We spray small, steep and wet fields where a tractor can't go, and crews with knapsack sprayers are hard to find. We need a petrol crop-spraying helicopter, flown by remote control from the field's edge.

1. Carry 15 L of spray and put it all out in one flight, at 3 bar. Aim to cover a strip 5 m wide from 2 m above the crop.
2. Fly for 15 minutes, starting fully loaded.
3. Weigh no more than 25 kg without petrol and spray, so that two people can lift it.
4. Travel on a flatbed space of 2.5 x 2.0 m, under a cover 1.0 m high, with the main rotor folded or taken off.
5. Handle alike from full to empty.
6. If the engine stops in the air, the pilot must still be able to steer it down.
7. Work under control at 1 km. The engine must stop by a command from the pilot, and by hand at the machine.
8. Start from a 12 V vehicle battery. Our field chargers serve lithium packs of 7.4 V and 11.1 V.
9. Take petrol and spray in the field with no covers removed. A farm mechanic must be able to change rotor blades and landing gear with hand tools.
10. Stand pesticide mist, dust, sun, rinsing with water, and 0 to 40 °C.
11. We expect to buy 200 a year. Aim for a works cost of EUR 4,000 each and no more than EUR 20,000 for tooling.
12. The maker is a light-machinery firm with machining, sheet-metal, tube and welding shops. Its regular suppliers offer castings, forgings, extrusions, pressings, plastic and rubber mouldings, gears, joinery, printed parts and electronics. It has no composites shop and won't set one up.

# The design

**1. What the rotor must lift**

I expect 20.9 kg dry: an airframe of 18.31 kg, plus spray gear and battery packs. With 15 kg of spray and 1.1 kg of petrol it takes off at 37 kg, or 362 N.

- A 2,227 mm rotor sweeps 3.9 m². Air goes down at √(362 / (2 × 1.225 × 3.9)) = 6.2 m/s, which takes 2.2 kW ideally and about 3.8 kW in practice. At 1,300 rpm that is 28 N m at the mast.
- A 1.8 m rotor would need about 4.7 kW, and the tail some 0.4 kW more. That leaves little of a 6 kW engine for climbing.
- Two 85 mm blades hover at a mean lift coefficient of about 0.41, well short of stall.

One main rotor with a tail rotor beats two opposed rotors on one mast, which need a second head, a second set of blades and nested shafts. The cost aim decides that.

**2. Engine ahead, tail behind, spray at the mast**

A bought 80 cc opposed twin gives 6 kW at 8,600 rpm, or 6.7 N m. It stands 215 mm ahead of the mast and balances the tail.

One 15 L tank inside the 84 mm frame would fill about 420 x 425 mm of its side, where the drive has to be. Two 7.5 L tanks therefore hang outside, centred 15 mm ahead of the mast. I estimate that the balance point moves only from 27 mm behind the mast when empty to 11 mm when full.

**3. From 8,600 to 1,300 rpm**

- A single gear pair with a 15-tooth pinion would put the crank 85 mm from the mast, where the engine no longer balances the tail, and would send its pulses straight into the teeth.
- A toothed belt (24 to 48 teeth) and then gears (30 to 99) give 6.6 to 1. The mast gets 6.7 × 6.6 = 44 N m, or 41 after losses, against 28 for hovering and about 3 for the tail.
- The belt pulls 6.7 / 0.0191 = 350 N and is 25 mm wide.
- The main gear's teeth run at 10 m/s in the open, where grease flies off. It is acetal, 24 mm wide, and runs dry on hardened steel pinions. In hover it carries 31 / 0.074 = 420 N.
- A centrifugal clutch lets the engine start without turning the rotor.
- Two sprag freewheels of 17 N m each share 13 N m. The tail pinion sits on the main gear, after the freewheels, so both rotors keep turning together when the engine stops. The servos run from a battery.

**4. Holding 7.5 kN at each blade**

A blade with its lead weighs about 0.65 kg, centred at 0.62 m: 0.65 × 0.62 × 136² = 7.5 kN.

- With no composites shop, the blades are laminated ash. Wood behind the bolt would shear at about 17 MPa, more than ash stands, so bonded aluminium plates take the pull. Their 4,000 mm² of glue carries 1.9 MPa.
- A 10 mm shoulder bolt in double shear sees 7,500 / (2 × 78.5) = 48 MPa. The blade folds on it.
- One 12 mm spindle ties both grips together, so their pulls cancel without loading the hub. Its M8 end screws see about 210 MPa, with the grips' own pull. These sums cover the steady pull only: fatigue of spindle, screws and glue must be worked out, and a glued root pull-tested hot, before release.
- Each grip turns on two ball bearings and a thrust bearing. The thrust bearing enters from the side, which leaves the fork's cheeks solid at the bolt.

Three servos tilt and lift the swashplate. At their rated 1.1 N m on 25 mm arms they push 44 N each. Shared by two blades on 44 mm horns, that holds 2.9 N m a blade. I estimate a need of 1.2 to 2.1 N m.

**5. A tail that clears rotor and crop**

The tail shaft is 1,492 mm behind the mast, so the 400 mm tail rotor clears the main disc by 178 mm. Hovering takes 28 / 1.49 = 19 N of side push. On a straight boom its tips would pass 190 mm above the ground. A riser at 42° lifts that to 471 mm.

A belt can't follow that bend simply, so shafts and three bevel pairs carry the drive at 5,860 rpm. With 8 x 1 mm shafts in boom and riser, the drive's twisting mode would be about 20 Hz, near the rotor's 21.7 Hz. Shafts of 10 x 1 mm, 2.1 times as stiff, lift it to about 20 × √2.1 = 29 Hz. Without bearings inside the boom its shaft would whirl at about 1,400 rpm. Two bearings at its thirds raise that to about 11,700. A fourth standard servo works the tail pitch and needs about 0.8 of its 1.1 N m.

**6. Spraying without feeding the tip vortices**

Four nozzles of 0.3 L/min at 3 bar empty 15 L in 12.5 minutes. Measured sideways, the outer ones stand at 74% of the rotor's radius, to keep drops out of the tip vortices. The inner ones lie just outboard of the skids, so they take off-centre tips that throw outward. A pump that only just fed them at its rated 12 V would fall short on the 11.1 V pack. This one is rated at 1.8 L/min at 3 bar and 12 V, and gives about 1.8 × 11.1 / 12 = 1.7 L/min at the pack's nominal voltage. Spraying takes only 3.2 A × 0.21 h = 0.7 Ah of its 5 Ah. The tank floors dip by 3 mm at their drain holes, as flat ones would keep about 0.1 L below the outlets. Each tank has a shut-off valve, and both drain through one strainer.

**7. Frame and landing gear**

Two 3 mm 6061 plates hold milled blocks between them. A cast frame would need tooling and still need machining at each bearing. Gear deck, mast block, bridge and engine mount are dowelled, and their holes are reamed together with the plates to keep the shafts in line.

Skids are welded to bows of 18 x 2 mm tube. With all 37 kg on one skid, each bow sees 181 N × 212 mm / 363 mm³ = 106 MPa. Eight screws in four caps release the gear, once the strainer with its hoses, the exhaust, the spray bar and the vent hose's ties are undone.

**8. Wires, petrol and shaking**

- Two packs ride in the nose: 7.4 V for flight and 11.1 V for the pump. Each servo has its own fuse, so a short in one doesn't stop the others.
- The control board stands on gel mounts against the engine's 143 Hz. Both board cases are sealed, and their leads leave through rubber blocks.
- Ignition leads stay in front, and hoses stay below both board cases.
- Petrol goes in through a self-closing port in the right plate, below the canopy's edge. The vent ends beside the left skid, away from the exhaust.
- The silencer passes 36 mm under the petrol tank, and its pipe 49 mm. A heat shield of 1.5 mm aluminium sheet hangs between them from the tank's two lower cross bars, 23 mm above the silencer.

**Making 200 a year**

- Plates, lids and flanges: laser-cut, some folded. Changes cost no tooling.
- Blocks, rotor hub and gear cases: milled from 6061, or 7075 in the rotor head, with rounded inside corners.
- Shafts and gears: turned, ground or hobbed.
- Tanks: rotationally moulded HDPE, 3 mm thick with generous radii. One spray-tank moulding serves both sides.
- Canopy: 1.5 mm ASA, vacuum-formed in one piece and parted along the crown, so that the halves come off sideways under the rotor. Injection moulds would break the tooling limit.
- Posts, fan shroud, spray clamps and board cases: sintered nylon.
- Bought: engine, belt, pulleys, bearings, bevel gears, servos, links, pump, nozzles, receivers and packs.

**Assembly and service**

1. Build gear deck, mast and front gear case; join them to the left plate.
2. Add engine with fan and clutch, then belt, bridge, rear swashplate servo and fuel tank; close with the right plate.
3. Fit heat shield, landing gear, exhaust, tail with its servo, and struts.
4. Fit the other three servos, swashplate and hub, then electronics.
5. Fit tanks, spray bar and hoses, then blades and canopy.

For a new belt the bridge lifts off its two bearing journals. Blades come off with one bolt each.

**Check against the brief**

1. Carrying 15 L: met. Spraying it in one flight at 3 bar: met by the sums, in 15 / 1.2 = 12.5 minutes, as the pump gives about 1.7 L/min at the pack's nominal 11.1 V; about 6 mL stays in the dips of the tank floors. 5 m strip: to be tested.
2. 15 minutes: to be tested. I expect about 0.9 L from a 1.5 L tank.
3. 25 kg: met on the estimate of 20.9 kg; weigh the first machine.
4. Transport: met, about 2.21 x 1.72 x 0.87 m with the main blades folded, in 2.5 x 2.0 x 1.0 m.
5. Full to empty: to be tested.
6. Engine failure: the drive allows it; to be tested in flight.
7. Range: to be tested, with a receiver rated at 1.5 km. Both stops cut the ignition. Radio command: met. Stop at the machine: met with the rotor at rest, by a pull-out plug in the nose; not yet shown with it turning. It lies 0.6 m inside the blade tips, where nobody could safely reach a switch while the rotor turns. It is therefore drawn by hand only when the rotor stands still, and otherwise with a 2.4 m hooked rod, which isn't in the model yet and must be packed with each machine. Held level, the rod passes 0.3 m under the blades and keeps the helper 2.4 − 0.6 = 1.8 m outside their tips; try the pull first with the rotor at rest. How far the blades can dip toward the rod must be worked out before release.
8. 12 V start and pack voltages: met, by a 12 V starter with its own socket and packs of 7.4 V and 11.1 V.
9. Filling and hand-tool repairs: met, as the spray caps stand in holes in the canopy; changing the landing gear takes new hose clips and ties.
10. Weather and chemicals: to be tested.
11. Cost: not costed. Laser-cut plates, standard servos, shared tank moulding and formed canopy serve it. Works cost and tooling must both be quoted against their limits before release.
12. Maker: met, as its shops and regular suppliers cover the made pieces and none needs a composites shop.

Still open:

- The thin bows take a set in landings harder than about 0.8 m/s, and are then replaced. The buyer must say whether that will do; if not, they need thicker tube.
- There is no flow meter or level sensor; I have still to ask the buyer if crews can work without.
- Tank temperature, engine cooling, clutch speed, gear life and vibration need a ground run before the first flight.

**What could still bring it down**

- There is one flight supply, so the need for a second is missed. Two 7.4 V packs of half the size must replace the one, as the nose tray has no room for a third, each with its own lead and a diode, so that a short in one can't drain the other. Either alone lasts a flight, which takes 6 A × 0.25 h = 1.5 Ah of its 3.7 Ah. How the tray holds them, how the second lead enters the power board's case, its socket there and the diodes' cooling have still to be worked out.

The second supply isn't in the model below, and it holds up the release.

design.py (build123d, millimetres) builds the pieces and their assembly, and ends with product, the parts list, where each made piece names the folder of its shop programs. Its other words: bodies: what moves as one, the first standing still; joins: how the copies of a body hold; joints: a tree, each at 0 in the pose drawn; loops: pins that close a linkage; couples: gears, screws, belts and cables; order: each copy with the way it comes from, and how far; show: about six seconds of the product at work; yearly: how many are made in a year; spec: the ratings, loads, sizes and flows of such a product; drives: what moves each axis; tools: tool points with their payload; balances: it walks, flies, swims or balances; harnesses: wires and cables with their ends, holds and runs, cut to length; tolerances: datums, sizes and fits that matter, by piece. Part 1 of 5:

FILE: design.py
"""Petrol crop-spraying helicopter, 15 L. x forward, y to the left, z up; the mast stands at x = y = 0."""

import functools
import math
from collections import namedtuple

from build123d import *


# Frame
HALF = 42  # middle to the inside of a side plate
PLATE = 3
OUTSIDE = HALF + PLATE
BAR = 10  # square cross bars
BAR_HOLE = 20  # their cross holes, each side of the middle
FUEL_RESTS = [(-156, 270), (20, 270), (20, 371)]  # cross bars (x, z)
FUEL_STOPS = [(-231.5, 349), (57.5, 296)]
PUMP_BARS = [(270, 335), (378, 335)]
POWER_BARS = [(314, 410), (376, 410)]
NOSE_BARS = [(390, 300), (390, 338)]
HANGER_BAR = (-275, 270)
STRUT_BAR = (-282, 307)
DECK_Z, DECK_T = 414, 14  # underside and thickness of the gear deck
BLOCK_Z, BLOCK_T = 482, 20  # upper mast block
BRIDGE_Z, BRIDGE_T, BRIDGE_REAR = 518, 12, 76  # bearing bridge over the belt
MOUNT_Z, MOUNT_T, ENGINE_FEET = 318, 10, 48  # engine mount
BULKHEAD_T = 8
DOWEL_D, DOWEL_L, DOWEL_IN = 4, 14, 8  # dowels line the drive's blocks up in the side plates, and stand out to be drawn

# Landing gear
SKID_D, SKID_WALL, SKID_Y, SKID_BEND = 20, 1.5, 254, 45
SKID_PATH = [(-320, 0, 0), (334, 0, 0), (354, 0, 62)]
BOW_D, BOW_WALL, BOW_Z, BOW_BEND, BOW_SHOULDER = 18, 2, 252, 130, 136
BOW_X = (-205, 170)
OUTRIGGER_D, OUTRIGGER_WALL, OUTRIGGER_Z, OUTRIGGER_L = 14, 1.5, 105, 155

# Main drive
MODULE, BACKLASH, MAIN_BACKLASH = 1.5, 0.1, 0.35  # the acetal main gear grows as it warms
MAIN_TEETH, PINION_TEETH, TAIL_TEETH = 99, 30, 22
GEAR_Z, GEAR_W, TAIL_PINION_W, GEAR_PCD, GEAR_PIN, GEAR_WEB = 430, 24, 15, 50, 6, (4, 12)
COUNTER_X = MODULE * (MAIN_TEETH + PINION_TEETH) / 2
TAKEOFF_X = -MODULE * (MAIN_TEETH + TAIL_TEETH) / 2
BELT_PITCH, BELT_TEETH, BELT_W, BELT_Z = 5, 85, 25, 501  # HTD 5M
IDLER_D, IDLER_AT, IDLER_SET, IDLER_L = 26, (66, 25.5), 3, 32  # on the slack run, from the countershaft; it is set so far each way; its axle
SMALL_PULLEY, LARGE_PULLEY, BELT_CENTRES = 24, 48, 118.46
ENGINE_X, ENGINE_Z = COUNTER_X + BELT_CENTRES, MOUNT_Z + MOUNT_T
CYLINDER_H, PORT_Y, PORT_H, PORT_BOLTS = 50, 82, 13, 40  # heights above the engine's feet
FAN_Z, FAN_D, FAN_H, FAN_DISH, FAN_T = 430, 118, 22, 13, 3
FAN_BLADES, FAN_BLADE_L, FAN_BLADE_H = 16, 21, 16  # 0.06 cubic metres a second at 8600 rpm
SHOE_D, SHOE_T, SHOE_BOLTS, SHOE_NECK, SHOE_GAP = 66, 11, 32, 3, 0.25
BELL_Z, PULLEY_Z, BELL_PLAY = 452.5, 478, 0.4
SHROUD_Z, SHROUD_H, SHROUD_WALL, SHROUD_INLET, SHROUD_LUGS, PAD_BOLTS = 411, 26.5, 2, 92, (85, 170), 35
VOLUTE_R, VOLUTE_OFF, DUCT = 68, (2, 7), (76, 236)
BAFFLE_T, BAFFLE_H, BAFFLE_UP, BAFFLE_BEND, HEAD_Y, HEAD_BOLTS, HEAD_BOLTS_UP = 1, 54, 5.5, 2, 112, 30, 10
THROTTLE_X, THROTTLE_SERVO_X = 62, 350

# Mast and head
MAST_D, MAST_BORE, MAST_TOP = 20, 12, 632
MAST_SLIDE = 19.95  # ground down above the upper bearing, where the greased swash ball slides
GEAR_BOLT_Z, HUB_BOLT_Z = 456, 613
ROTOR_Z, ROTOR_D = 645, 2227
AZIMUTH = 7.5 * 360 / MAIN_TEETH  # blades off the nose
PITCH, PRECONE = 5, 2  # hover pitch of both rotors; rise of the main blades
CHORD, ROOT_T, BLADE_BOLT = 85, 18, 112
BLADE_PIN, ROOT_HOLE = 10, 13  # shoulder of the blade bolt; the blade's hole for its bush
DOUBLER_T, DOUBLER_L = 2, 60  # bonded plates that take the blade's pull of 7.5 kN to its bolt
WEIGHT_D, WEIGHT_L, WEIGHT_AT = 6, 470, (460, -14, -0.5)  # lead in the nose brings the section's balance to 31% of the chord
TRIM_L, TRIM_ROOM = 50, 100  # a second lead is cut to suit, until the two blades from one plank balance within 0.1 g m
HUB_HALF, HUB_R, HUB_FOOT = 31, 16, 58
GRIP_IN, GRIP_OUT, GRIP_D, GRIP_FLAT = 40, 126, 38, 15.5
GRIP_BORE, GRIP_POCKET, GRIP_THROAT, THROAT_W = 17.5, (68, 82), (76, 93), 27  # the thrust bearing goes in from the side, so that the cheeks stay solid at the bolt
HORN_T, HORN_PCD, HORN_R = 5, 31, 44
SWASH_Z, SWASH_DROP, SWASH_R = 558, 14, 62  # centre; standing balls below it; their radius
DRIVER_X, DRIVER_DROP, DRIVER_L = 12.5, 52, 42  # driver arm's pivot on the hub, and its length
GUIDE_T, GUIDE_BOLTS = 12, 48

# Servos and links
SERVO_Z, ARM_LONG, ARM_SHORT, ARM_UNDER, ARM_T = 474, 25, 10, 14.2, 3.5
SERVO_EARS = [(x, y) for x in (-34.85, 14.65) for y in (-5, 5)]  # standard servo, 49.5 x 10
SERVO_MID, SERVO_WINDOW = -10.1, (41.4, 21)
BALL_D, BALL_STAND, BALL_TOP, LINK_SHANK, PIVOT_LINK = 7.5, 5.5, 3, 17, 24

# Tail
BOOM_Z, BOOM_D, BOOM_WALL = 390, 35, 1
TUBE_SEAT, TUBE_BORE, SLEEVE_L = 34.8, 33.2, 25  # the tubes' ends are turned and bored to fit their sockets and sleeves
BOOM_SPAN, RISER_SPAN, RISE = 1089, 420, 42  # between the bevel gears' apexes; climb of the riser
ELBOW_X = TAKEOFF_X - BOOM_SPAN
CASE, CASE_NOSE, CASE_BOLTS = 21, 52, 31  # half the gear case; apex to its mouth; cap screws
TUBE_END, TUBE_SCREW, BEVEL_PIN, SHAFT_END = 22, 41, 18.3, 11  # from a bevel gear's apex
BEVEL_TEETH, SHAFT_D, LONG_SHAFT_D, SHAFT_WALL = 18, 8, 10, 1  # the long shafts, in boom and riser, are tubes
END_PLAY = 0.4  # behind the mitre gears, as the tubes grow more than their shafts in the sun; the elbow's gears thrust harder, and lie on their bearings
STRUT_D, THIN_WALL = 8, 1
CLAMP_X, CLAMP_T, CLAMP_TOP = (-156, -196), 12, 28  # boom clamps in the frame
BAND_T, BAND_EAR, BAND_HOLES = 12, 26.5, 29
STRUT_BAND_X, AERIAL_X, AERIAL_BANDS = -875, -418, 44
TAIL_D, TAIL_OUT, TAIL_AZIMUTH = 400, 69.5, 53  # rotor; its plane beside the riser; blades off the riser's line
TAIL_CHORD, TAIL_ROOT_T, TAIL_BOLT, TAIL_HORN = 38, 8, 44, 16
TAIL_PIN, TAIL_ROOT_HOLE = 5, 7  # shoulder of the blade bolt; the blade's hole for its bush
TAIL_GRIP_IN, TAIL_GRIP_OUT, TAIL_GRIP_W, TAIL_GRIP_FLAT = 9, 53, 16, 8.5
TAIL_POCKET, TAIL_THROAT, TAIL_THROAT_W = (21, 28), (25, 34), 13  # the thrust bearing goes in from the side, as in the main grips
JOURNAL_END, GRIP_PLAY = TAIL_POCKET[0] + 4.5, 0.3  # the grip's screw seats on the journal and leaves its bearings this end play
RING_OUT, RING_ARM = 34, 14  # pitch ring: from the riser's middle; from the shaft to its ball's foot
RING_FACE, RING_T, RING_SEAT = -3, 7, 6  # its bearing goes in from the rotor's side, so that the shoulder pushes the blades into pitch
CRANK_IN, CRANK_OUT, CRANK_LEAN = 32, 30, 14  # bell crank's arms; its input and the servo's arm lean, to stand square to their rod
CRANK_PIN, CRANK_HUB, CRANK_ARMS, CRANK_DROP = 6, 16, (2, 10), 8  # shoulder screw and its length; faces of the arms; socket below the hub
TAIL_SERVO_AT, TAIL_BAND_AT = (-130, -37), -165  # down the riser from the tail shaft, and across

# Canopy: x, half width at the foot, crown, fullness of the inside
CANOPY_FOOT, CANOPY_WALL, MAST_HOLE = 330, 1.5, 134
CANOPY_ROWS = [
    (-392, 22, 372, 2.0), (-380, 44, 440, 2.1), (-358, 66, 488, 2.2), (-325, 88, 512, 2.3), (-265, 121, 540, 2.3), (-185, 162, 585, 2.25),
    (-100, 197, 606, 2.45), (-30, 203, 600, 2.6), (40, 203, 590, 2.8), (110, 202, 588, 2.8), (175, 192, 582, 2.7), (260, 166, 554, 2.55),
    (345, 136, 515, 2.45), (420, 105, 472, 2.35), (468, 78, 437, 2.25), (497, 56, 408, 2.15), (514, 36, 376, 2.05), (522, 20, 350, 2.0),
]
CANOPY_EDGE = [(-400, 591), (-283, 430), (135, 430), (145, 462), (185, 462), (285, 398), (385, 364), (470, 366), (560, 372)]
POSTS, POST_BOLTS, POST_FOOT = {"Front post": (338, 411), "Rear post": (-195, 470)}, 24, 5
SEAM, JOINER_X, JOINER_HOLES, JOINER_T = 1, (400, 130, -230), 22, 5  # the halves meet along the crown and come off sideways under the rotor

# Tanks and spray gear
TANK_X, TANK_L, TANK_WALL, TANK_R = 15, 262, 3, 14
PEG_Z, PEG_D, PEG_L = 390.5, 24, 13  # moulded peg that holds the tank fore and aft in the side plate
TANK_IN, TANK_OUT, TANK_STEP = 50, 178, 85
TANK_FLOOR, TANK_LEDGE, TANK_SHOULDER, TANK_TOP, TANK_LEAN = 218, 420, 440, 520, 30
NECK_UP, NECK_D, NECK_L, NECK_THREAD = 62, 40, 18, 36  # filler neck, up the shoulder; tapped M36 x 2
OUTLET = (85, 114)  # drain, ahead of the tank's middle and out from the mast
OUTLET_DIP, OUTLET_FLAT = 3, 15  # the floor dips at each drain hole, which takes the outlet's lip below it; radius of the dip's flat
STRAP_X, STRAP_W, STRAP_T, STRAP_Z = (TANK_X - 52, TANK_X + 52), 15, 3, (204, 534)
PAD, PAD_Z = (20, 90, 7), 355  # foam between tank and frame, squeezed to 5
FUEL_X, FUEL_Z, FUEL_SIZE = -87, 320.5, (276, 80, 87)  # 1.5 L
FUEL_PORT, NIPPLE_Y = (-176, 402), 21.5  # filler in the right side plate and vent through the left, both above the tank and far from the engine
FUEL_HOSE_D, FUEL_RUN, FUEL_STAY = 5, (38.8, 344), (145, 334)  # the feed runs along the left plate (y, z), through a clip that is screwed to it (x, z)
FUEL_BEND, FUEL_DIP = 18, (14, 27)  # least radius of a cut petrol hose; the feed dips behind the pump's bar, so far aft of the carburettor's nipple and below it
SPRAY_X, SPRAY_D, SPRAY_ARM, SPRAY_RISE, SPRAY_BEND, SPRAY_LIFT = 310, 12, 865, 7, 100, 33
NOZZLES = (275, 825)  # along each arm
STRAINER_Z, TEE_Z, PUMP_PORT = 155, 176, (28, 14)
COCK_Z, COCK_L = 13, 21  # shut-off valve in each outlet: its plug and its tail below the tank
BRACKET_X, BRACKET_Z, BRACKET_BEND, STRAINER_BOLTS = STRAP_X[1], (226, 244), 5, 14  # the strainer's bracket on the left side plate
BARB, FUEL_BARB = 6.5, 3.3  # tails for hoses of 6 and 3 mm bore

# Exhaust
PIPE_Z, PIPE_D, HEADER_D, HEADER_BEND, EXHAUST_WALL = 213, 30, 22, 56, 1.5
SILENCER_D, SILENCER_FRONT, SILENCER_REAR, CONE_L, STINGER_D, STINGER_END = 55, -130, -520, 68, 16, -645
SHIELD_X, SHIELD_T = (-232, 56), 1.5  # heat shield under the petrol tank

# Electrics
PACK = (47, 37, 96)
TRAY_T, TRAY_BEND, TRAY_FLOOR, TRAY_SHELF, TRAY_W, FOAM = 2, 3, 244, 351, 80, 4
BOX, BOX_WALL, BOARD, BOARD_R, BOARD_HOLES, BOARD_UP = (112, 80, 47), 2, (90, 74, 1.6), 3, (80, 64), 7  # both boards share one sealed case size, with their plugs inside
LID_T, LID_HOLES, LID_GASKET, LID_STOP = 1.5, (101, 69), 3, 2  # the lid squeezes its gasket down to four stops
SEAL, SEAL_HOLES_UP = (58, 14, 8), 40  # the leads leave level, through a rubber block in each end wall
BUFFER_Y, BUFFER_H = 33, 12  # gel mounts keep the engine's shaking from the gyros

X, Y, Z, ORIGIN = Vector(1, 0, 0), Vector(0, 1, 0), Vector(0, 0, 1), Vector(0, 0, 0)
SIDES = (-1, 1)  # right, left
UP = (Align.CENTER, Align.CENTER, Align.MIN)
PITCHES = {2.5: 0.45, 3: 0.5, 4: 0.7, 5: 0.8, 6: 1, 8: 1.25, 10: 1.5, 36: 2}
LEAD_IN = 0.4  # chamfer at the mouth of each seat
TIGHT = 0.01  # a bearing's housing is bored M7, so much under its outer ring


# ---------------------------------------------------------------- features shared by the pieces

Bore = namedtuple("Bore", "kind at along d depth through")
PIECES, AT = {}, {}


def made(name, material, finish, places, **more):
    PIECES[name] = {"folder": name.lower().replace(" ", "_"), "material": material, "finish": finish, **more}
    AT[name] = list(places)


def bought(name, sold_as, places, **more):
    PIECES[name] = {"bought": sold_as, **more}
    AT[name] = list(places)


def put(at, z=Z, x=None):
    """A place whose z and x axes point the given ways."""
    return Location(Plane(origin=at, x_dir=x, z_dir=z))


def spot(place, *point):
    return (place * Pos(*point)).position


def way(place, direction=Z):
    return spot(place, direction) - place.position


def polar(r, angle, z=0):
    return Vector(r * math.cos(math.radians(angle)), r * math.sin(math.radians(angle)), z)


def square(a, b):
    return [(i * a / 2, j * b / 2) for i in SIDES for j in SIDES]


def thread(d, start, end, male=False, pitch=None):
    return {"male": male, "d": d, "pitch": pitch or PITCHES[d], "from": list(start), "to": list(end)}


def drilled(at, along, d, depth):
    return Bore("drill", Vector(at), Vector(along), d, depth, True)


def reamed(at, along, d, depth, through=True):
    return Bore("ream", Vector(at), Vector(along), d, depth, through)


def tapped(at, along, d, depth, through=False):
    return Bore("tap", Vector(at), Vector(along), d, depth, through)


def recess(at, along, d, depth):
    return Bore("recess", Vector(at), Vector(along), d, depth, False)


def seat(at, along, d, depth, through=False):
    return Bore("seat", Vector(at), Vector(along), d, depth, through)


def sink(bores):
    """Cuts a table of holes into the piece being built; a blind thread is drilled three pitches deeper."""
    cutters = []
    for b in bores:
        r, mouth = b.d / 2, (b.d / 2 if b.through and b.kind != "seat" else 0.01)
        edge = [(r, -min(mouth, 0.5)), (r, b.depth), (0, b.depth)]
        if b.kind == "seat":
            edge[:1] = [(r + LEAD_IN + mouth, -mouth), (r, LEAD_IN)]
        if b.kind == "tap" and not b.through:
            core, deep = round(b.d - PITCHES[b.d] + 0.01, 1) / 2, b.depth + 3 * PITCHES[b.d]
            edge[2:] = [(core, b.depth), (core, deep), (0, deep + 0.6 * core)]
        if b.kind == "ream" and not b.through:
            edge[2:] = [(0, b.depth + 0.6 * r)]
        section = Face(Wire.make_polygon([(u, 0, v) for u, v in [(0, edge[0][1]), *edge]]))
        cutters.append(put(b.at, b.along) * Solid.revolve(section, 360, Axis.Z))
    if cutters:
        add(cutters, mode=Mode.SUBTRACT)


def broken(profile):
    """A half section (r, z) with its corners broken where a third number gives a chamfer."""
    points = []
    for k, (r, z, *size) in enumerate(profile):
        for u, v, *_ in (profile[k - 1], profile[(k + 1) % len(profile)]) if size else ():
            share = size[0] / math.hypot(u - r, v - z)
            points.append((r + (u - r) * share, z + (v - z) * share))
        points += [] if size else [(r, z)]
    return points


def turned(profile, bores=()):
    with BuildPart() as piece:
        with BuildSketch(Plane.XZ):
            Polygon(*broken(profile), align=None)
        revolve(axis=Axis.Z)
        sink(bores)
    return piece.part


def ring(bore, outside, length, edge=0, start=0):
    corners = [(bore / 2, start), (outside / 2, start), (outside / 2, start + length), (bore / 2, start + length)]
    return [(r, z, edge) if edge and r else (r, z) for r, z in corners]


def rounded(points, radius):
    """A closed outline with every corner rounded."""
    if sum(a[0] * b[1] - a[1] * b[0] for a, b in zip(points, points[1:] + points[:1])) < 0:
        points = points[::-1]
    with BuildSketch() as outline:
        Polygon(*points, align=None)
        if radius:
            fillet(outline.vertices(), radius)
    return outline.sketch


def bends(points, radii):
    """For each corner of a path: where its bend starts, its middle, where it ends, its angle and radius."""
    points, found = [Vector(p) for p in points], []
    radii = radii if isinstance(radii, (list, tuple)) else [radii] * (len(points) - 2)
    for a, b, c, r in zip(points, points[1:], points[2:], radii):
        u, v = (b - a).normalized(), (c - b).normalized()
        half = math.radians(u.get_angle(v)) / 2
        middle = b + (v - u).normalized() * r * (1 / math.cos(half) - 1)
        found.append((b - u * r * math.tan(half), middle, b + v * r * math.tan(half), math.degrees(2 * half), r))
    return found


def centre_line(points, radii):
    edges, last = [], Vector(points[0])
    for start, middle, end, *_ in bends(points, radii):
        edges += [Edge.make_line(last, start), Edge.make_three_point_arc(start, middle, end)]
        last = end
    return Wire([*edges, Edge.make_line(last, points[-1])])


def bent_tube(points, radii, d, wall, bores=()):
    with BuildPart() as tube:
        with BuildSketch(Plane(points[0], z_dir=Vector(points[1]) - Vector(points[0]))):
            Circle(d / 2)
            Circle(d / 2 - wall, mode=Mode.SUBTRACT)
        sweep(path=centre_line(points, radii))
        sink(bores)
    return tube.part


def bent_strip(points, radii, width, thickness, across, bores=()):
    with BuildPart() as strip:
        with BuildSketch(Plane(points[0], x_dir=across, z_dir=Vector(points[1]) - Vector(points[0]))):
            Rectangle(width, thickness)
        sweep(path=centre_line(points, radii))
        sink(bores)
    return strip.part


def stub(at, along, d, length):
    return Solid.make_cylinder(d / 2, length, Plane(at, z_dir=along))


def boss(at, along, d, length, mode=Mode.ADD):
    add(stub(at, along, d, length), mode=mode)


def inside_corners(sketch):
    """The sharp inside corners of a sketch's outline."""
    face, found = sketch.faces()[0], []
    for corner in sketch.vertices():
        away = [(e.position_at(abs(end - 0.001)) - Vector(corner)).normalized() for e in face.outer_wire().edges() for end in (0, 1) if (e.position_at(end) - Vector(corner)).length < 0.001]
        between = away[0] + away[1]
        if between.length > 0.2 and not face.is_inside(Vector(corner) + between.normalized() * 0.2):
            found.append(corner)
    return found


def flank(teeth, backlash):
    """One side of an involute tooth of 20 degrees, root to tip, as (radius, degrees from the tooth's middle)."""
    pitch = MODULE * teeth / 2
    base, root, tip = pitch * math.cos(math.radians(20)), pitch - 1.25 * MODULE, pitch + MODULE

    def roll(r):
        return math.tan(math.acos(base / r)) - math.acos(base / r)

    start = max(base, root)
    radii = [start + (tip - start) * share for share in (0, 0.15, 0.4, 0.7, 1)]
    points = [(r, math.degrees((math.pi * MODULE / 2 - backlash) / (2 * pitch) + roll(pitch) - roll(r))) for r in radii]
    return points, root


def tooth_gap(teeth, backlash):
    """One gap of a spur gear, on the x axis."""
    points, root = flank(teeth, backlash)
    side = [polar(r, 180 / teeth - a) for r, a in points]
    foot, over = polar(root, 180 / teeth - points[0][1]), side[-1] + X
    with BuildSketch() as gap:
        with BuildLine():
            ThreePointArc(*side[:3])
            ThreePointArc(*side[2:])
            Polyline(side[-1], over, (over.X, 0))
            Polyline((foot.X, 0), *([foot] if (foot - side[0]).length > 0.01 else []), side[0])
            mirror(about=Plane.XZ)
        make_face()
    return Solid.extrude(Pos(0, 0, -1) * gap.face(), Z * (GEAR_W + 2))


# ---------------------------------------------------------------- standard parts

CAP_HEADS = {3: (5.5, 2.5), 4: (7, 3), 5: (8.5, 4), 6: (10, 5), 8: (13, 6)}  # ISO 4762: head, key
BUTTON_HEADS = {3: (5.7, 1.65, 2), 4: (7.6, 2.2, 2.5)}  # ISO 7380: head, height, key
SHOULDER_SCREWS = {5: (4, 8, 9, 4, 2.5), 6: (5, 9.5, 10, 4.5, 3), 10: (8, 13, 16, 7, 5)}  # ISO 7379, by shoulder: thread, its length, head, height, key
LOCK_NUTS = {3: (5.5, 2.4, 4), 4: (7, 3.2, 5), 6: (10, 5.2, 7), 8: (13, 6.8, 9.2)}  # ISO 10511: flats, hexagon, height
BEARINGS = {"6004": (20, 42, 12), "6002": (15, 32, 9), "6001": (12, 28, 8), "6901": (12, 24, 6), "6800": (10, 19, 5),
            "6808": (40, 52, 7), "688": (8, 16, 5), "686": (6, 13, 5)}
THRUST_BEARINGS = {"51104": (20, 35, 10, 5.556, 13), "51101": (12, 26, 9, 4.762, 11), "F6-12M": (6, 12, 4.5, 2.381, 8)}  # bore, outside, height, ball, balls
THRUST_PARTS = ("housing washer", "balls", "shaft washer")


def socket_screw(d, length, head, key):
    top = head[-1][1]
    with BuildPart() as screw:
        add(turned([(0, -length), (d / 2, -length, 0.12 * d), (d / 2, 0), *head, (0, top)]))
        with BuildSketch(Plane.XY.offset(top)):
            RegularPolygon(key / 2, 6, major_radius=False)
        extrude(amount=-0.55 * min(top, d), mode=Mode.SUBTRACT)
    return screw.part


def make_cap_screw(d, length):
    head, key = CAP_HEADS[d]
    return socket_screw(d, length, [(head / 2, 0), (head / 2, d, 0.1 * d)], key)


def make_button_screw(d, length):
    head, high, key = BUTTON_HEADS[d]
    return socket_screw(d, length, [(head / 2, 0), (head / 2, 0.15 * high), (0.45 * head, 0.45 * high), (0.34 * head, 0.8 * high), (0.62 * key, high)], key)


def make_pivot_screw():
    return socket_screw(3, 4, [(2, 0), (2, 5), (3.5, 5), (3.5, 8, 0.3)], 2)


def make_shoulder_screw(shoulder, length):
    d, threaded, head, high, key = SHOULDER_SCREWS[shoulder]
    r = shoulder / 2 - 0.015  # ground f9
    return socket_screw(d, threaded, [(r, 0), (r, length), (head / 2, length), (head / 2, length + high, 0.1 * high)], key)


def make_set_screw(d, length):
    with BuildPart() as screw:
        add(turned([(0, -length), (d / 2, -length, 0.12 * d), (d / 2, 0), (0, 0)]))
        with BuildSketch():
            RegularPolygon(d / 4, 6, major_radius=False)
        extrude(amount=-2, mode=Mode.SUBTRACT)
    return screw.part


def make_nut(d, flats, hexagon, high=0):
    with BuildPart() as nut:
        with BuildSketch():
            RegularPolygon(flats / 2, 6, major_radius=False)
        extrude(amount=hexagon)
        if high:
            Cylinder(0.46 * flats, high, align=UP)
        Cylinder(d / 2, 30, mode=Mode.SUBTRACT)
    return nut.part


def make_lock_nut(d):
    return make_nut(d, *LOCK_NUTS[d])


def make_ring(bore, outside, length):
    return turned(ring(bore, outside, length))


def make_dowel(d, length):
    return turned(ring(0, d, length, 0.1 * d))


def make_spring_pin(d, length):
    return turned(ring(0.55 * d, d, length, 0.15, -length / 2))


def make_inner_ring(size):
    bore, outside, width = BEARINGS[size]
    return turned(ring(bore, bore + 0.32 * (outside - bore), width))


def make_outer_ring(size):
    bore, outside, width = BEARINGS[size]
    r = (bore + 0.32 * (outside - bore)) / 2 + 0.25
    return turned([(r, 0), (outside / 2, 0, 0.3), (outside / 2, width, 0.3), (r, width)])


def thrust_washer(size, hole, rim):
    bore, outside, high, ball_d, _ = THRUST_BEARINGS[size]
    with BuildPart() as washer:
        add(turned(ring(hole, rim, (high - 0.55 * ball_d) / 2)))
        fillet(washer.edges().filter_by(GeomType.CIRCLE).group_by(Axis.Z)[0], 0.3 if bore > 6 else 0.1)
        with Locations((0, 0, high / 2 + 0.02 * (ball_d - 1))):  # the groove that the balls run in
            Torus((bore + outside) / 4, 0.52 * ball_d, mode=Mode.SUBTRACT)
    return washer.part


def make_housing_washer(size):
    bore, outside, *_ = THRUST_BEARINGS[size]
    return thrust_washer(size, bore + (1 if bore > 6 else 0.2), outside)


def make_shaft_washer(size):
    bore, outside, *_ = THRUST_BEARINGS[size]
    return thrust_washer(size, bore, outside - 0.2)


def make_thrust_balls(size):
    bore, outside, _, ball_d, count = THRUST_BEARINGS[size]
    track = (bore + outside) / 2
    with BuildPart() as balls:
        add(turned(ring(track - 1.16 * ball_d, track + 1.16 * ball_d, 0.35 * ball_d, start=-0.175 * ball_d)))  # the cage
        with PolarLocations(track / 2, count):
            Sphere(ball_d / 2)
    return balls.part


def bearing(name, size, places):
    sold_as = f"BEARING {size}" if size != "6808" else "thin-section ball bearing 6808-2RS, 40 x 52 x 7"
    for part in ("inner", "outer"):
        bought(f"{name} {part}", sold_as, places, finish="ground steel")


def thrust_bearing(name, size, places):
    bore, outside, high, *_ = THRUST_BEARINGS[size]
    for part, inside in zip(THRUST_PARTS, (Pos(), Pos(0, 0, high / 2), put(Z * high, -Z, X))):
        bought(f"{name} {part}", f"thrust ball bearing {size}, {bore} x {outside} x {high}", [p * inside for p in places], material="bearing steel 100Cr6", finish="ground steel")


def screws(name, size, places):
    # Every screw in a metal thread goes in with medium thread lock, which the joins don't list
    bought(name, size, places, finish="stainless steel")


def shoulder_screws(name, shoulder, length, places):
    """Each place is the face under a head."""
    d, threaded, *_ = SHOULDER_SCREWS[shoulder]
    bought(name, f"shoulder screw {shoulder} x {length}, M{d}, 12.9, zinc flake", [p * Pos(0, 0, -length) for p in places], material="alloy steel", finish="zinc flake steel",
           threads=[thread(d, (0, 0, 0), (0, 0, -threaded), True)])


AL, AL7, AL_SHEET, AL_TUBE = "aluminium 6061-T6", "aluminium 7075-T6", "aluminium 5052-H32", "aluminium 6061-T4"
STEEL, SHAFTING = "alloy steel 42CrMo4", "hardened shaft steel"
BLACK, GREY, BRIGHT = "black anodised aluminium", "#8d9494 anodised aluminium", "aluminium"


# ---------------------------------------------------------------- frame

# Screws and dowels through the side plates into each block, as (x, z) from the block's origin
DECK_SCREWS, DECK_DOWELS = ([(x, DECK_T / 2) for x in row] for row in ((-104, -76, 0, 86, 110), (-90, 98)))
BLOCK_SCREWS, BLOCK_DOWELS = ([(x, BLOCK_T / 2) for x in row] for row in ((-5.5, 5.5), (-15, 15)))
BRIDGE_SCREWS, BRIDGE_DOWELS = ([(x, BRIDGE_T / 2) for x in row] for row in ((0, 15, 106, 118), (-12, 130)))
MOUNT_SCREWS, MOUNT_DOWELS = ([(x, MOUNT_T / 2) for x in row] for row in ((-18, 0, 18), (-31, 31)))
BULKHEAD_SCREWS = [(-BULKHEAD_T / 2, z) for z in (-22, 43)]
CLAMP_SCREWS = [(0, -17), (0, 10)]
SADDLE_SCREWS = [(-7, 16), (7, 16)]
BULKHEAD_X = -SWASH_R - ARM_UNDER + BALL_STAND
FRAME_SCREWS = [(x0 + x, z0 + z) for x0, z0, pattern in [
    (0, DECK_Z, DECK_SCREWS), (0, BLOCK_Z, BLOCK_SCREWS), (COUNTER_X, BRIDGE_Z, BRIDGE_SCREWS), (ENGINE_X, MOUNT_Z, MOUNT_SCREWS),
    (BULKHEAD_X, SERVO_Z, BULKHEAD_SCREWS), *[(x, BOOM_Z, CLAMP_SCREWS) for x in CLAMP_X], *[(x, BOW_Z, SADDLE_SCREWS) for x in BOW_X],
    (0, 0, [*FUEL_RESTS, *FUEL_STOPS, *PUMP_BARS, *POWER_BARS, *NOSE_BARS, HANGER_BAR])] for x, z in pattern]
FRAME_DOWELS = [(x0 + x, z0 + z) for x0, z0, pattern in [
    (0, DECK_Z, DECK_DOWELS), (0, BLOCK_Z, BLOCK_DOWELS), (COUNTER_X, BRIDGE_Z, BRIDGE_DOWELS), (ENGINE_X, MOUNT_Z, MOUNT_DOWELS)] for x, z in pattern]
SIDE_SERVO_X = SWASH_R / 2 + ARM_LONG
PLATE_SERVOS = [(SIDE_SERVO_X, SERVO_Z), (THROTTLE_SERVO_X, ENGINE_Z + CYLINDER_H)]
PLATE_OUTLINE = [(-292, 262), (-60, 262), (-48, 196), (78, 196), (90, 262), (258, 262), (286, 291), (395, 291), (395, 434), (330, 434), (308, 476),
                 (245, 532), (86, 532), (76, 542), (58, 542), (56, 504), (-20, 504), (-29, 542), (-46, 542), (-56, 526), (-90, 526), (-212, 481),
                 (-212, 364), (-292, 356)]
PLATE_WINDOWS = [(-200, 284, -58, 340), (-268, 284, -214, 340), (-22, 210, 52, 256), (-22, 284, 46, 358), (84, 282, 138, 404), (-142, 354, -58, 406),
                 (-67, 427, 67, 457), (152, 336, 258, 458), (152, 343, 296, 458), (108, 472, 240, 510), (152, 282, 250, 308), (296, 301, 378, 324),
                 (-176, 438, -92, 478), (-58, 467, 26, 481)]  # x0, z0, x1, z1
SIDE_PLATE_HOLES = [*[tapped((x - u, z + v, PLATE), -Z, 3, PLATE, True) for x, z in PLATE_SERVOS for u, v in SERVO_EARS],
                    *[tapped((x, z, PLATE), -Z, 3, PLATE, True) for x in STRAP_X for z in STRAP_Z], tapped((*FUEL_STAY, PLATE), -Z, 3, PLATE, True),
                    *[reamed((x, z, PLATE), -Z, DOWEL_D, PLATE) for x, z in FRAME_DOWELS]]


def side_threads(pattern):
    return [tapped((x, s * HALF, z), -s * Y, 4, 8.5) for x, z in pattern for s in SIDES]


def side_dowels(pattern):
    return [reamed((x, s * HALF, z), -s * Y, DOWEL_D, DOWEL_IN + 1, False) for x, z in pattern for s in SIDES]


def make_side_plate():
    with BuildPart() as plate:
        with BuildSketch():
            add(rounded(PLATE_OUTLINE, 4))
            for x0, z0, x1, z1 in PLATE_WINDOWS:
                with Locations(((x0 + x1) / 2, (z0 + z1) / 2)):
                    RectangleRounded(x1 - x0, z1 - z0, 5, mode=Mode.SUBTRACT)
            with Locations(*[(x - SERVO_MID, z) for x, z in PLATE_SERVOS]):
                RectangleRounded(*SERVO_WINDOW, 1.5, mode=Mode.SUBTRACT)
            with Locations(*FRAME_SCREWS, STRUT_BAR, *[(BRACKET_X, z) for z in BRACKET_Z]):
                Circle(2.25, mode=Mode.SUBTRACT)
            with Locations((TANK_X, PEG_Z)):
                SlotOverall(PEG_D + 5, PEG_D + 1.5, rotation=90, mode=Mode.SUBTRACT)
            with Locations(FUEL_PORT):
                Circle(4, mode=Mode.SUBTRACT)
        extrude(amount=PLATE)
        sink(SIDE_PLATE_HOLES)
    return plate.part


CROSS_BAR_HOLES = [*side_threads([(0, 0)]), *[tapped((0, s * BAR_HOLE, BAR / 2), -Z, 4, BAR, True) for s in SIDES]]


def make_cross_bar():
    with BuildPart() as bar:
        Box(BAR, 2 * HALF, BAR)
        sink(CROSS_BAR_HOLES)
    return bar.part


GEAR_DECK_HOLES = [
    seat((0, 0, DECK_T), -Z, 42 - TIGHT, 12), recess((0, 0, DECK_T), -Z, 36, DECK_T),  # bearing 6004
    seat((COUNTER_X, 0, DECK_T), -Z, 32 - TIGHT, 9), recess((COUNTER_X, 0, DECK_T), -Z, 27, DECK_T),  # bearing 6002
    seat((TAKEOFF_X, 0, DECK_T), -Z, 22, DECK_T, True),  # register of the front gear case
    *[hole((TAKEOFF_X + x, y, DECK_T), -Z, d, depth) for x, y in square(CASE_BOLTS, CASE_BOLTS) for hole, d, depth in ((drilled, 3.4, DECK_T), (recess, 6.5, 3.5))],
    *side_threads(DECK_SCREWS), *side_dowels(DECK_DOWELS)]


def make_gear_deck():
    with BuildPart() as deck:
        with BuildSketch():
            add(rounded([(-114, -HALF), (119, -HALF), (119, HALF), (-114, HALF)], 3))
            for x, length in ((-47, 38), (51, 46)):
                with Locations((x, 0)):
                    RectangleRounded(length, 66, 8, mode=Mode.SUBTRACT)
        extrude(amount=DECK_T)
        sink(GEAR_DECK_HOLES)
    return deck.part


MAST_BLOCK_HOLES = [seat((0, 0, BLOCK_T), -Z, 42 - TIGHT, 12), recess((0, 0, BLOCK_T), -Z, 34, 13), recess((0, 0, BLOCK_T), -Z, 23, BLOCK_T),  # bearing 6004
                    recess(ORIGIN, Z, 35.5, 3), *side_threads(BLOCK_SCREWS), *side_dowels(BLOCK_DOWELS)]  # thrust bearing 51104


def make_mast_block():
    with BuildPart() as block:
        with BuildSketch() as plan:
            RectangleRounded(42, 2 * HALF, 2)
            Circle(27)
            fillet(inside_corners(plan), 8)
        extrude(amount=BLOCK_T)
        sink(MAST_BLOCK_HOLES)
    return block.part


BRIDGE_HOLES = [seat(ORIGIN, Z, 32 - TIGHT, 9), recess(ORIGIN, Z, 27, BRIDGE_T),  # bearing 6002
                seat(X * BELT_CENTRES, Z, 28 - TIGHT, 8), recess(X * BELT_CENTRES, Z, 23, BRIDGE_T),  # bearing 6001
                *[tapped((BRIDGE_REAR - COUNTER_X, s * GUIDE_BOLTS / 2, BRIDGE_T / 2), X, 4, 9.5) for s in SIDES], *side_threads(BRIDGE_SCREWS), *side_dowels(BRIDGE_DOWELS)]


def make_bridge():
    rear, front, waist = BRIDGE_REAR - COUNTER_X, 138, (23, 98)
    with BuildPart() as bridge:
        with BuildSketch():
            add(rounded([(rear, -HALF), (front, -HALF), (front, HALF), (rear, HALF)], 3))
            with Locations((sum(waist) / 2, -HALF)):
                RectangleRounded(waist[1] - waist[0], 100, 12, mode=Mode.SUBTRACT)
            with Locations(IDLER_AT):
                SlotCenterToCenter(2 * IDLER_SET, 6.6, rotation=90, mode=Mode.SUBTRACT)
        extrude(amount=BRIDGE_T)
        sink(BRIDGE_HOLES)
    return bridge.part


ENGINE_MOUNT_HOLES = [seat((0, 0, MOUNT_T), -Z, 40, MOUNT_T, True), *[drilled((x, y, MOUNT_T), -Z, 6.6, MOUNT_T) for x, y in square(ENGINE_FEET, ENGINE_FEET)],
                      *side_threads(MOUNT_SCREWS), *side_dowels(MOUNT_DOWELS)]


def make_engine_mount():
    with BuildPart() as mount:
        with BuildSketch():
            RectangleRounded(76, 2 * HALF, 3)
        extrude(amount=MOUNT_T)
        sink(ENGINE_MOUNT_HOLES)
    return mount.part


SERVO_BULKHEAD_HOLES = [*[tapped((0, ARM_LONG + v, -u), -X, 3, BULKHEAD_T, True) for u, v in SERVO_EARS], *side_threads(BULKHEAD_SCREWS)]


def make_servo_bulkhead():
    with BuildPart() as bulkhead:
        with BuildSketch(Plane.YZ):
            add(rounded([(-HALF, -27), (HALF, -27), (HALF, 48), (-HALF, 48)], 2))
            with Locations((ARM_LONG, -SERVO_MID)):
                RectangleRounded(SERVO_WINDOW[1] + 2, SERVO_WINDOW[0], 2.6, mode=Mode.SUBTRACT)
            with Locations((-13, 13.5)):
                RectangleRounded(40, 46, 8, mode=Mode.SUBTRACT)
            with Locations((0, GEAR_Z + GEAR_W + 1.5 - SERVO_Z)):  # over the main gear's rim
                RectangleRounded(60, 20, 2.6, align=(Align.CENTER, Align.MAX), mode=Mode.SUBTRACT)
        extrude(amount=-BULKHEAD_T)
        sink(SERVO_BULKHEAD_HOLES)
    return bulkhead.part


BOOM_CLAMP_HOLES = [seat((CLAMP_T / 2, 0, 0), -X, BOOM_D, CLAMP_T, True), drilled((0, 23, CLAMP_TOP), -Z, 4.5, CLAMP_TOP + 1), tapped((0, 23, -3), -Z, 4, 10.5),
                    *[tapped((0, s * BUFFER_Y, CLAMP_TOP), -Z, 4, 7.5) for s in SIDES], *side_threads(CLAMP_SCREWS)]


def make_boom_clamp():
    with BuildPart() as clamp:
        with BuildSketch(Plane.YZ):
            add(rounded([(-HALF, -24), (HALF, -24), (HALF, CLAMP_TOP), (-HALF, CLAMP_TOP)], 2))
            with Locations((HALF, -1.4)):
                Rectangle(2 * HALF, 3.2, mode=Mode.SUBTRACT)  # slit
        extrude(amount=CLAMP_T / 2, both=True)
        sink(BOOM_CLAMP_HOLES)
    return clamp.part


made("Side plate", AL, GREY, [put((0, y, 0), -Y, X) for y in (-HALF, OUTSIDE)])
made("Cross bar", AL, GREY, [*[Pos(x, 0, z) for x, z in FUEL_RESTS + FUEL_STOPS + PUMP_BARS + POWER_BARS], *[Pos(x, 0, z) * Rot(0, 90, 0) for x, z in [*NOSE_BARS, HANGER_BAR, STRUT_BAR]]])
made("Gear deck", AL, GREY, [Pos(0, 0, DECK_Z)])
made("Mast block", AL, GREY, [Pos(0, 0, BLOCK_Z)])
made("Bridge", AL, GREY, [Pos(COUNTER_X, 0, BRIDGE_Z)])
made("Engine mount", AL, GREY, [Pos(ENGINE_X, 0, MOUNT_Z)])
made("Servo bulkhead", AL, GREY, [Pos(BULKHEAD_X, 0, SERVO_Z)])
made("Boom clamp", AL, BLACK, [Pos(x, 0, BOOM_Z) for x in CLAMP_X])
screws("Frame screw, thread lock", "ISO7380 M4x10", [put((x, s * OUTSIDE, z), s * Y) for s in SIDES for x, z in FRAME_SCREWS])
bought("Frame dowel", f"ISO2338 {DOWEL_D}x{DOWEL_L}", [put((x, s * (HALF - DOWEL_IN), z), s * Y) for x, z in FRAME_DOWELS for s in SIDES], finish="stainless steel")
screws("Boom clamp screw", "ISO4762 M4x40", [Pos(x, 23, BOOM_Z + CLAMP_TOP) for x in CLAMP_X])

# ---------------------------------------------------------------- landing gear: TIG-welded, then powder coated

BOW_DROP = SKID_D / 2 - BOW_Z
BOW_PATH = [(0, -SKID_Y, BOW_DROP), (0, -BOW_SHOULDER, 0), (0, BOW_SHOULDER, 0), (0, SKID_Y, BOW_DROP)]
BOW_HOLES = [drilled((-BOW_D, s * SKID_Y, BOW_DROP), X, SKID_D, 2 * BOW_D) for s in SIDES]  # coped to the skids
OUTRIGGER_Y = BOW_SHOULDER + (SKID_Y - BOW_SHOULDER) * (OUTRIGGER_Z - BOW_Z) / BOW_DROP
OUTRIGGER_HOLES = [drilled((-OUTRIGGER_D, 0, 0), X, BOW_D, 2 * OUTRIGGER_D)]  # coped to the bow
SADDLE_T, SADDLE_BOLTS = 12, 30
SADDLE_HOLES = [*[tapped((x, -SADDLE_T / 2, z), Y, 4, SADDLE_T, True) for x, z in SADDLE_SCREWS], *[tapped((s * SADDLE_BOLTS / 2, 0, 0.5), Z, 4, 10) for s in SIDES]]
SADDLE_CAP_HOLES = [drilled((s * SADDLE_BOLTS / 2, 0, -7), Z, 4.5, 6.5) for s in SIDES]


def make_skid():
    return bent_tube(SKID_PATH, SKID_BEND, SKID_D, SKID_WALL)


def make_bow():
    return bent_tube(BOW_PATH, BOW_BEND, BOW_D, BOW_WALL, BOW_HOLES)


def make_outrigger():
    return turned(ring(OUTRIGGER_D - 2 * OUTRIGGER_WALL, OUTRIGGER_D, OUTRIGGER_L), OUTRIGGER_HOLES)


def make_tube_plug(d, wall):
    return turned([(0, -8), (d / 2 - wall + 0.25, -8, 0.8), (d / 2 - wall + 0.25, 0), (d / 2, 0), (d / 2, 3, 1.5), (0, 3)])


def make_saddle():
    with BuildPart() as saddle:
        with BuildSketch(Plane.XZ):
            add(rounded([(-20, 0.5), (20, 0.5), (20, 22), (-20, 22)], 2))
            Circle(BOW_D / 2, mode=Mode.SUBTRACT)
        extrude(amount=SADDLE_T / 2, both=True)
        sink(SADDLE_HOLES)
    return saddle.part


def make_saddle_cap():
    with BuildPart() as cap:
        with BuildSketch(Plane.XZ):
            add(rounded([(-20, -0.5), (20, -0.5), (20, -7), (10, -7), (5, -13), (-5, -13), (-10, -7), (-20, -7)], 2.6))
            Circle(BOW_D / 2, mode=Mode.SUBTRACT)
        extrude(amount=SADDLE_T / 2, both=True)
        sink(SADDLE_CAP_HOLES)
    return cap.part


PALE = "#dfe4e2 paint"
made("Skid", AL_TUBE, PALE, [Pos(0, s * SKID_Y, SKID_D / 2) for s in SIDES])
made("Bow", AL, PALE, [Pos(x, 0, BOW_Z) for x in BOW_X])
made("Outrigger", AL, PALE, [put((BOW_X[1], s * OUTRIGGER_Y, OUTRIGGER_Z), X, (0, s * (SKID_Y - BOW_SHOULDER), BOW_DROP)) for s in SIDES])
bought("Skid plug", "rubber tube plug for 20 x 1.5 tube", [p * put(SKID_PATH[k], Vector(SKID_PATH[k]) - Vector(SKID_PATH[1])) for p in AT["Skid"] for k in (0, 2)],
       material="rubber EPDM", finish="light grey rubber", grams=3)
bought("Outrigger plug", "rubber tube plug for 14 x 1.5 tube", [p * Pos(0, 0, OUTRIGGER_L) for p in AT["Outrigger"]], material="rubber EPDM", finish="light grey rubber", grams=1)
made("Saddle", AL, GREY, [Pos(x, s * (HALF - SADDLE_T / 2), BOW_Z) for x in BOW_X for s in SIDES])
made("Saddle cap", AL, GREY, AT["Saddle"])
screws("Saddle screw", "ISO4762 M4x16", [p * put(h.at, -Z) for p in AT["Saddle"] for h in SADDLE_CAP_HOLES])


# ---------------------------------------------------------------- engine, fan and clutch

ENGINE = Pos(ENGINE_X, 0, ENGINE_Z)
THROTTLE = ENGINE * put((THROTTLE_X, 0, CYLINDER_H), -Y, -Z)
LEVER_FACE = OUTSIDE + ARM_UNDER - 2 * BALL_STAND
FUEL_NIPPLE = Vector(48, 0, 26)  # under the carburettor
SHOE_Z = FAN_Z + FAN_H
PAD_H = SHROUD_Z - ENGINE_Z  # the crankcase's face for the shroud


def make_engine():
    with BuildPart() as engine:
        add(turned([(0, -3), (19.98, -3, 0.5), (19.98, 0), (33, 0), (33, PAD_H, 3), (19, PAD_H), (17, 100), (0, 100)]))  # crankcase
        with BuildSketch():
            RectangleRounded(64, 64, 8)
        extrude(amount=14)
        with Locations(*[(0, s * PORT_Y, PORT_H) for s in SIDES]):  # exhaust ports
            Box(52, 26, 24, align=UP)
        with Locations((56, 0, CYLINDER_H)):  # carburettor
            Box(50, 32, 30)
        add([stub((80, 0, CYLINDER_H), X, 26, 11), stub(FUEL_NIPPLE, Z, FUEL_BARB, 10), stub((-50, 0, 10), Z, 36, 58)])  # intake, fuel nipple, starter motor
        with Locations((-50, 0, 2)):  # the starter's socket
            Box(9, 16, 8, align=UP)
        for s in SIDES:  # cylinder, spark plug in its cap
            add([stub((0, 0, CYLINDER_H), s * Y, 46, HEAD_Y), stub((0, s * HEAD_Y, CYLINDER_H), s * Y, 17, 28), stub((0, s * 132, CYLINDER_H), X, 11, 20)])
        with BuildSketch(*[Plane((0, s * y, CYLINDER_H), x_dir=X, z_dir=s * Y) for s in SIDES for y in range(48, 110, 6)]):  # fins
            RectangleRounded(64, 62, 14)
        extrude(amount=2)
        sink([*[recess((0, s * PORT_Y, PORT_H), Z, 19, 20) for s in SIDES], recess((0, 0, 100), -Z, 18.1, 30), recess((THROTTLE_X, -16, CYLINDER_H), Y, 6.1, 24),
              *[recess(t["from"], Vector(t["to"]) - Vector(t["from"]), t["d"], math.dist(t["from"], t["to"])) for t in ENGINE_THREADS]])
    return engine.part


def make_crankshaft():
    with BuildPart() as crank:
        add(turned([(0, -31.9), (9, -31.9), (9, 0), (6, 0), (6, 23, 0.5), (5, 23), (5, 33, 0.5), (4, 33), (4, 44, 0.5), (0, 44)]))
        with Locations((5.5, 0, 11)):  # key, DIN 6885 4 x 4
            Box(4, 4, 16)
    return crank.part


def make_throttle_lever():
    with BuildPart() as lever:
        with BuildSketch(Plane.XY.offset(LEVER_FACE)):
            SlotCenterPoint((ARM_LONG / 2, 0), (0, 0), 8)
        extrude(amount=-2.5)
        boss((0, 0, -7.9), Z, 6, LEVER_FACE + 7)
        boss((ARM_LONG, 0, LEVER_FACE), -Z, 3, 2.5, Mode.SUBTRACT)
    return lever.part


def make_air_filter():
    return turned([(12.5, 0), (16, 0), (16, 8), (21, 8, 2), (21, 28, 4), (0, 28), (0, 22), (12.5, 22)])


FAN = [(0, 0), (21, 0), (21, -FAN_DISH, 0.5), (FAN_D / 2, -FAN_DISH), (FAN_D / 2, FAN_T - FAN_DISH), (24, FAN_T - FAN_DISH), (24, FAN_T), (20, FAN_T), (20, FAN_H),
       (10.99, FAN_H), (10.99, FAN_H + 2, 0.3), (0, FAN_H + 2)]  # dished over the crankcase's nose, which leaves the inlet clear of the clutch; on top, the pilot of the clutch shoe
FAN_HOLES = [reamed((0, 0, FAN_H + 2), -Z, 12, FAN_H + 2), *[tapped((0, s * SHOE_BOLTS / 2, FAN_H), -Z, 4, 10) for s in SIDES]]
FAN_KEYWAY = (4, 7.8)  # DIN 6885: width, floor from the axis


def make_fan():
    with BuildPart() as fan:
        add(turned(FAN))
        with BuildSketch(Plane.XY.offset(FAN_T - FAN_DISH)):
            with PolarLocations((FAN_D - FAN_BLADE_L) / 2 - 0.5, FAN_BLADES):
                SlotOverall(FAN_BLADE_L, 2.5)
        extrude(amount=FAN_BLADE_H)
        with Locations((FAN_KEYWAY[1] / 2, 0, 0)):
            Box(FAN_KEYWAY[1], FAN_KEYWAY[0], 30, align=UP, mode=Mode.SUBTRACT)
        sink(FAN_HOLES)
    return fan.part


def shroud_plan(wall=0, lugs=False):
    """A double volute that opens into a duct over each cylinder."""
    with BuildSketch() as scroll:
        with Locations(VOLUTE_OFF):
            Circle(VOLUTE_R - wall)
        split(bisect_by=Plane.YZ)
    with BuildSketch() as plan:
        RectangleRounded(DUCT[0] - 2 * wall, DUCT[1] - 2 * wall, 8 - wall)
        with PolarLocations(0, 2):
            add(scroll.sketch)
        if lugs:
            with GridLocations(0, SHROUD_LUGS[1], 1, 2):
                SlotCenterToCenter(SHROUD_LUGS[0], 9)
            with GridLocations(*SHROUD_LUGS, 2, 2):
                Circle(1.7, mode=Mode.SUBTRACT)
    return plan.sketch


def make_shroud_floor():
    # It stands on the crankcase, clear of the fins, and keeps their heat from the nylon shroud
    with BuildPart() as floor:
        with BuildSketch():
            add(shroud_plan(lugs=True))
            Circle(19.2, mode=Mode.SUBTRACT)
            with GridLocations(PAD_BOLTS, PAD_BOLTS, 2, 2):
                Circle(2.25, mode=Mode.SUBTRACT)
            with GridLocations(0, 158, 1, 2):  # over the fins
                RectangleRounded(60, 62, 8, mode=Mode.SUBTRACT)
        extrude(amount=SHROUD_WALL)
    return floor.part


def make_fan_shroud():
    with BuildPart() as shroud:
        extrude(shroud_plan(), amount=SHROUD_H)
        extrude(shroud_plan(lugs=True), amount=PLATE)
        extrude(shroud_plan(SHROUD_WALL), amount=SHROUD_H - SHROUD_WALL, mode=Mode.SUBTRACT)
        sink([drilled((0, 0, SHROUD_H), -Z, SHROUD_INLET, SHROUD_WALL)])
    return shroud.part


BAFFLE_PATH = [(-33, -66, 0), (-33, 0, 0), (33, 0, 0), (33, -66, 0)]
CYLINDER_BAFFLE_HOLES = [drilled((s * HEAD_BOLTS / 2, BAFFLE_T / 2, HEAD_BOLTS_UP - BAFFLE_UP), -Y, 4.5, BAFFLE_T) for s in SIDES]
PLUG_GAP = 19


def make_cylinder_baffle():
    # It wraps the cylinder, so that all the fan's air goes down between the fins
    with BuildPart() as baffle:
        add(bent_strip(BAFFLE_PATH, BAFFLE_BEND, BAFFLE_H, BAFFLE_T, Z, CYLINDER_BAFFLE_HOLES))
        with BuildSketch(Plane.XZ):
            SlotCenterPoint((0, -BAFFLE_H / 2), (0, -BAFFLE_UP), PLUG_GAP)
        extrude(amount=BAFFLE_T, both=True, mode=Mode.SUBTRACT)
    return baffle.part


CLUTCH_SHOE = ring(22, SHOE_D, SHOE_T, 0.3)
CLUTCH_SHOE_HOLES = [drilled((0, s * SHOE_BOLTS / 2, 0), Z, 4.5, SHOE_T) for s in SIDES]

def make_clutch_shoe():
    # Two weights on thin necks: clear of the liner at a fast idle, flung out against it from 3800 rpm; 13 N m at 8600
    with BuildPart() as shoe:
        add(turned(CLUTCH_SHOE, CLUTCH_SHOE_HOLES))
        with BuildSketch():
            for a in (40, 220):
                SlotArc(Edge.make_three_point_arc(*[polar(23.2, a + turn) for turn in (0, 70, 140)]), 5.6)
                with Locations(polar(SHOE_D / 2 - SHOE_NECK - 5.3, a)):
                    Circle(5.3)
                SlotCenterPoint(polar(29, a + 140), polar(23.4, a + 140), 5.6)
        extrude(amount=SHOE_T, mode=Mode.SUBTRACT)
    return shoe.part


CLUTCH_BELL = [(0, 23), (6.5, 23), (6.5, 21.5), (8 - TIGHT / 2, 21.5), (8 - TIGHT / 2, 16.5, LEAD_IN), (33.5, 16.5), (33.5, SHOE_T + 1), (34.5, SHOE_T + 1), (34.5, 0, LEAD_IN), (36.5, 0, 0.3), (36.5, 19, 1),
               (11, 19), (11, PULLEY_Z - BELL_Z, 0.5), (6, PULLEY_Z - BELL_Z), (6, BRIDGE_Z + 8 - BELL_Z, 0.5), (0, BRIDGE_Z + 8 - BELL_Z)]  # seats for 688 and 6001
CLUTCH_BELL_HOLES = [drilled((6, 0, PULLEY_Z + 4 - BELL_Z), -X, 4, 12)]
CLUTCH_LINER = ring(SHOE_D + 2 * SHOE_GAP, 68.9, SHOE_T + 1, 0.3)
PILOT_SPACER = ring(8.1, 10.4, 6, 0.1)  # from the crank's shoulder to the pilot bearing's inner ring: it carries the bell


def make_clutch_bell():
    return turned(CLUTCH_BELL, CLUTCH_BELL_HOLES)


def make_pilot_spacer():
    return turned(PILOT_SPACER)


def make_clutch_liner():
    return turned(CLUTCH_LINER)


ENGINE_THREADS = [*[thread(6, (x, y, 0), (x, y, 13)) for x, y in square(ENGINE_FEET, ENGINE_FEET)],
                  *[thread(5, (x, y, PORT_H), (x, y, PORT_H + 13)) for x, y in square(PORT_BOLTS, 2 * PORT_Y)],
                  *[thread(4, (x, y, PAD_H), (x, y, PAD_H - 10)) for x, y in square(PAD_BOLTS, PAD_BOLTS)],
                  *[thread(4, *[(x, s * y, CYLINDER_H + HEAD_BOLTS_UP) for y in (HEAD_Y, HEAD_Y - 9)]) for x, s in square(HEAD_BOLTS, 2)]]
TWIN = "two-stroke petrol motor, 80 cc opposed twin engine, 6 kW at 8600 rpm, 6.8 N m, with carburettor, Hall speed sensor and 12 V starter"
bought("Engine", TWIN, [ENGINE], material="aluminium", finish="#4a4e4e paint", grams=2700, threads=ENGINE_THREADS)
bought("Crankshaft", TWIN, [Pos(ENGINE_X, 0, FAN_Z)], material="steel", finish="ground steel", threads=[thread(10, (0, 0, 23), (0, 0, 33), True)])
bought("Throttle lever", TWIN, [THROTTLE], material="stainless steel", finish="stainless steel", grams=14, threads=[thread(3, (ARM_LONG, 0, LEVER_FACE), (ARM_LONG, 0, LEVER_FACE - 2.5))])
bought("Air filter", "foam air filter with rubber neck, 26 mm", [ENGINE * put((83, 0, CYLINDER_H), X)], material="rubber FKM", finish="black rubber", grams=30)
screws("Engine screw", "ISO4762 M6x20", [put((ENGINE_X + x, y, MOUNT_Z), -Z) for x, y in square(ENGINE_FEET, ENGINE_FEET)])
made("Fan", AL, GREY, [Pos(ENGINE_X, 0, FAN_Z)])
bought("Crank nut", "ISO4032 M10", [Pos(ENGINE_X, 0, SHOE_Z + 2)], finish="zinc steel")
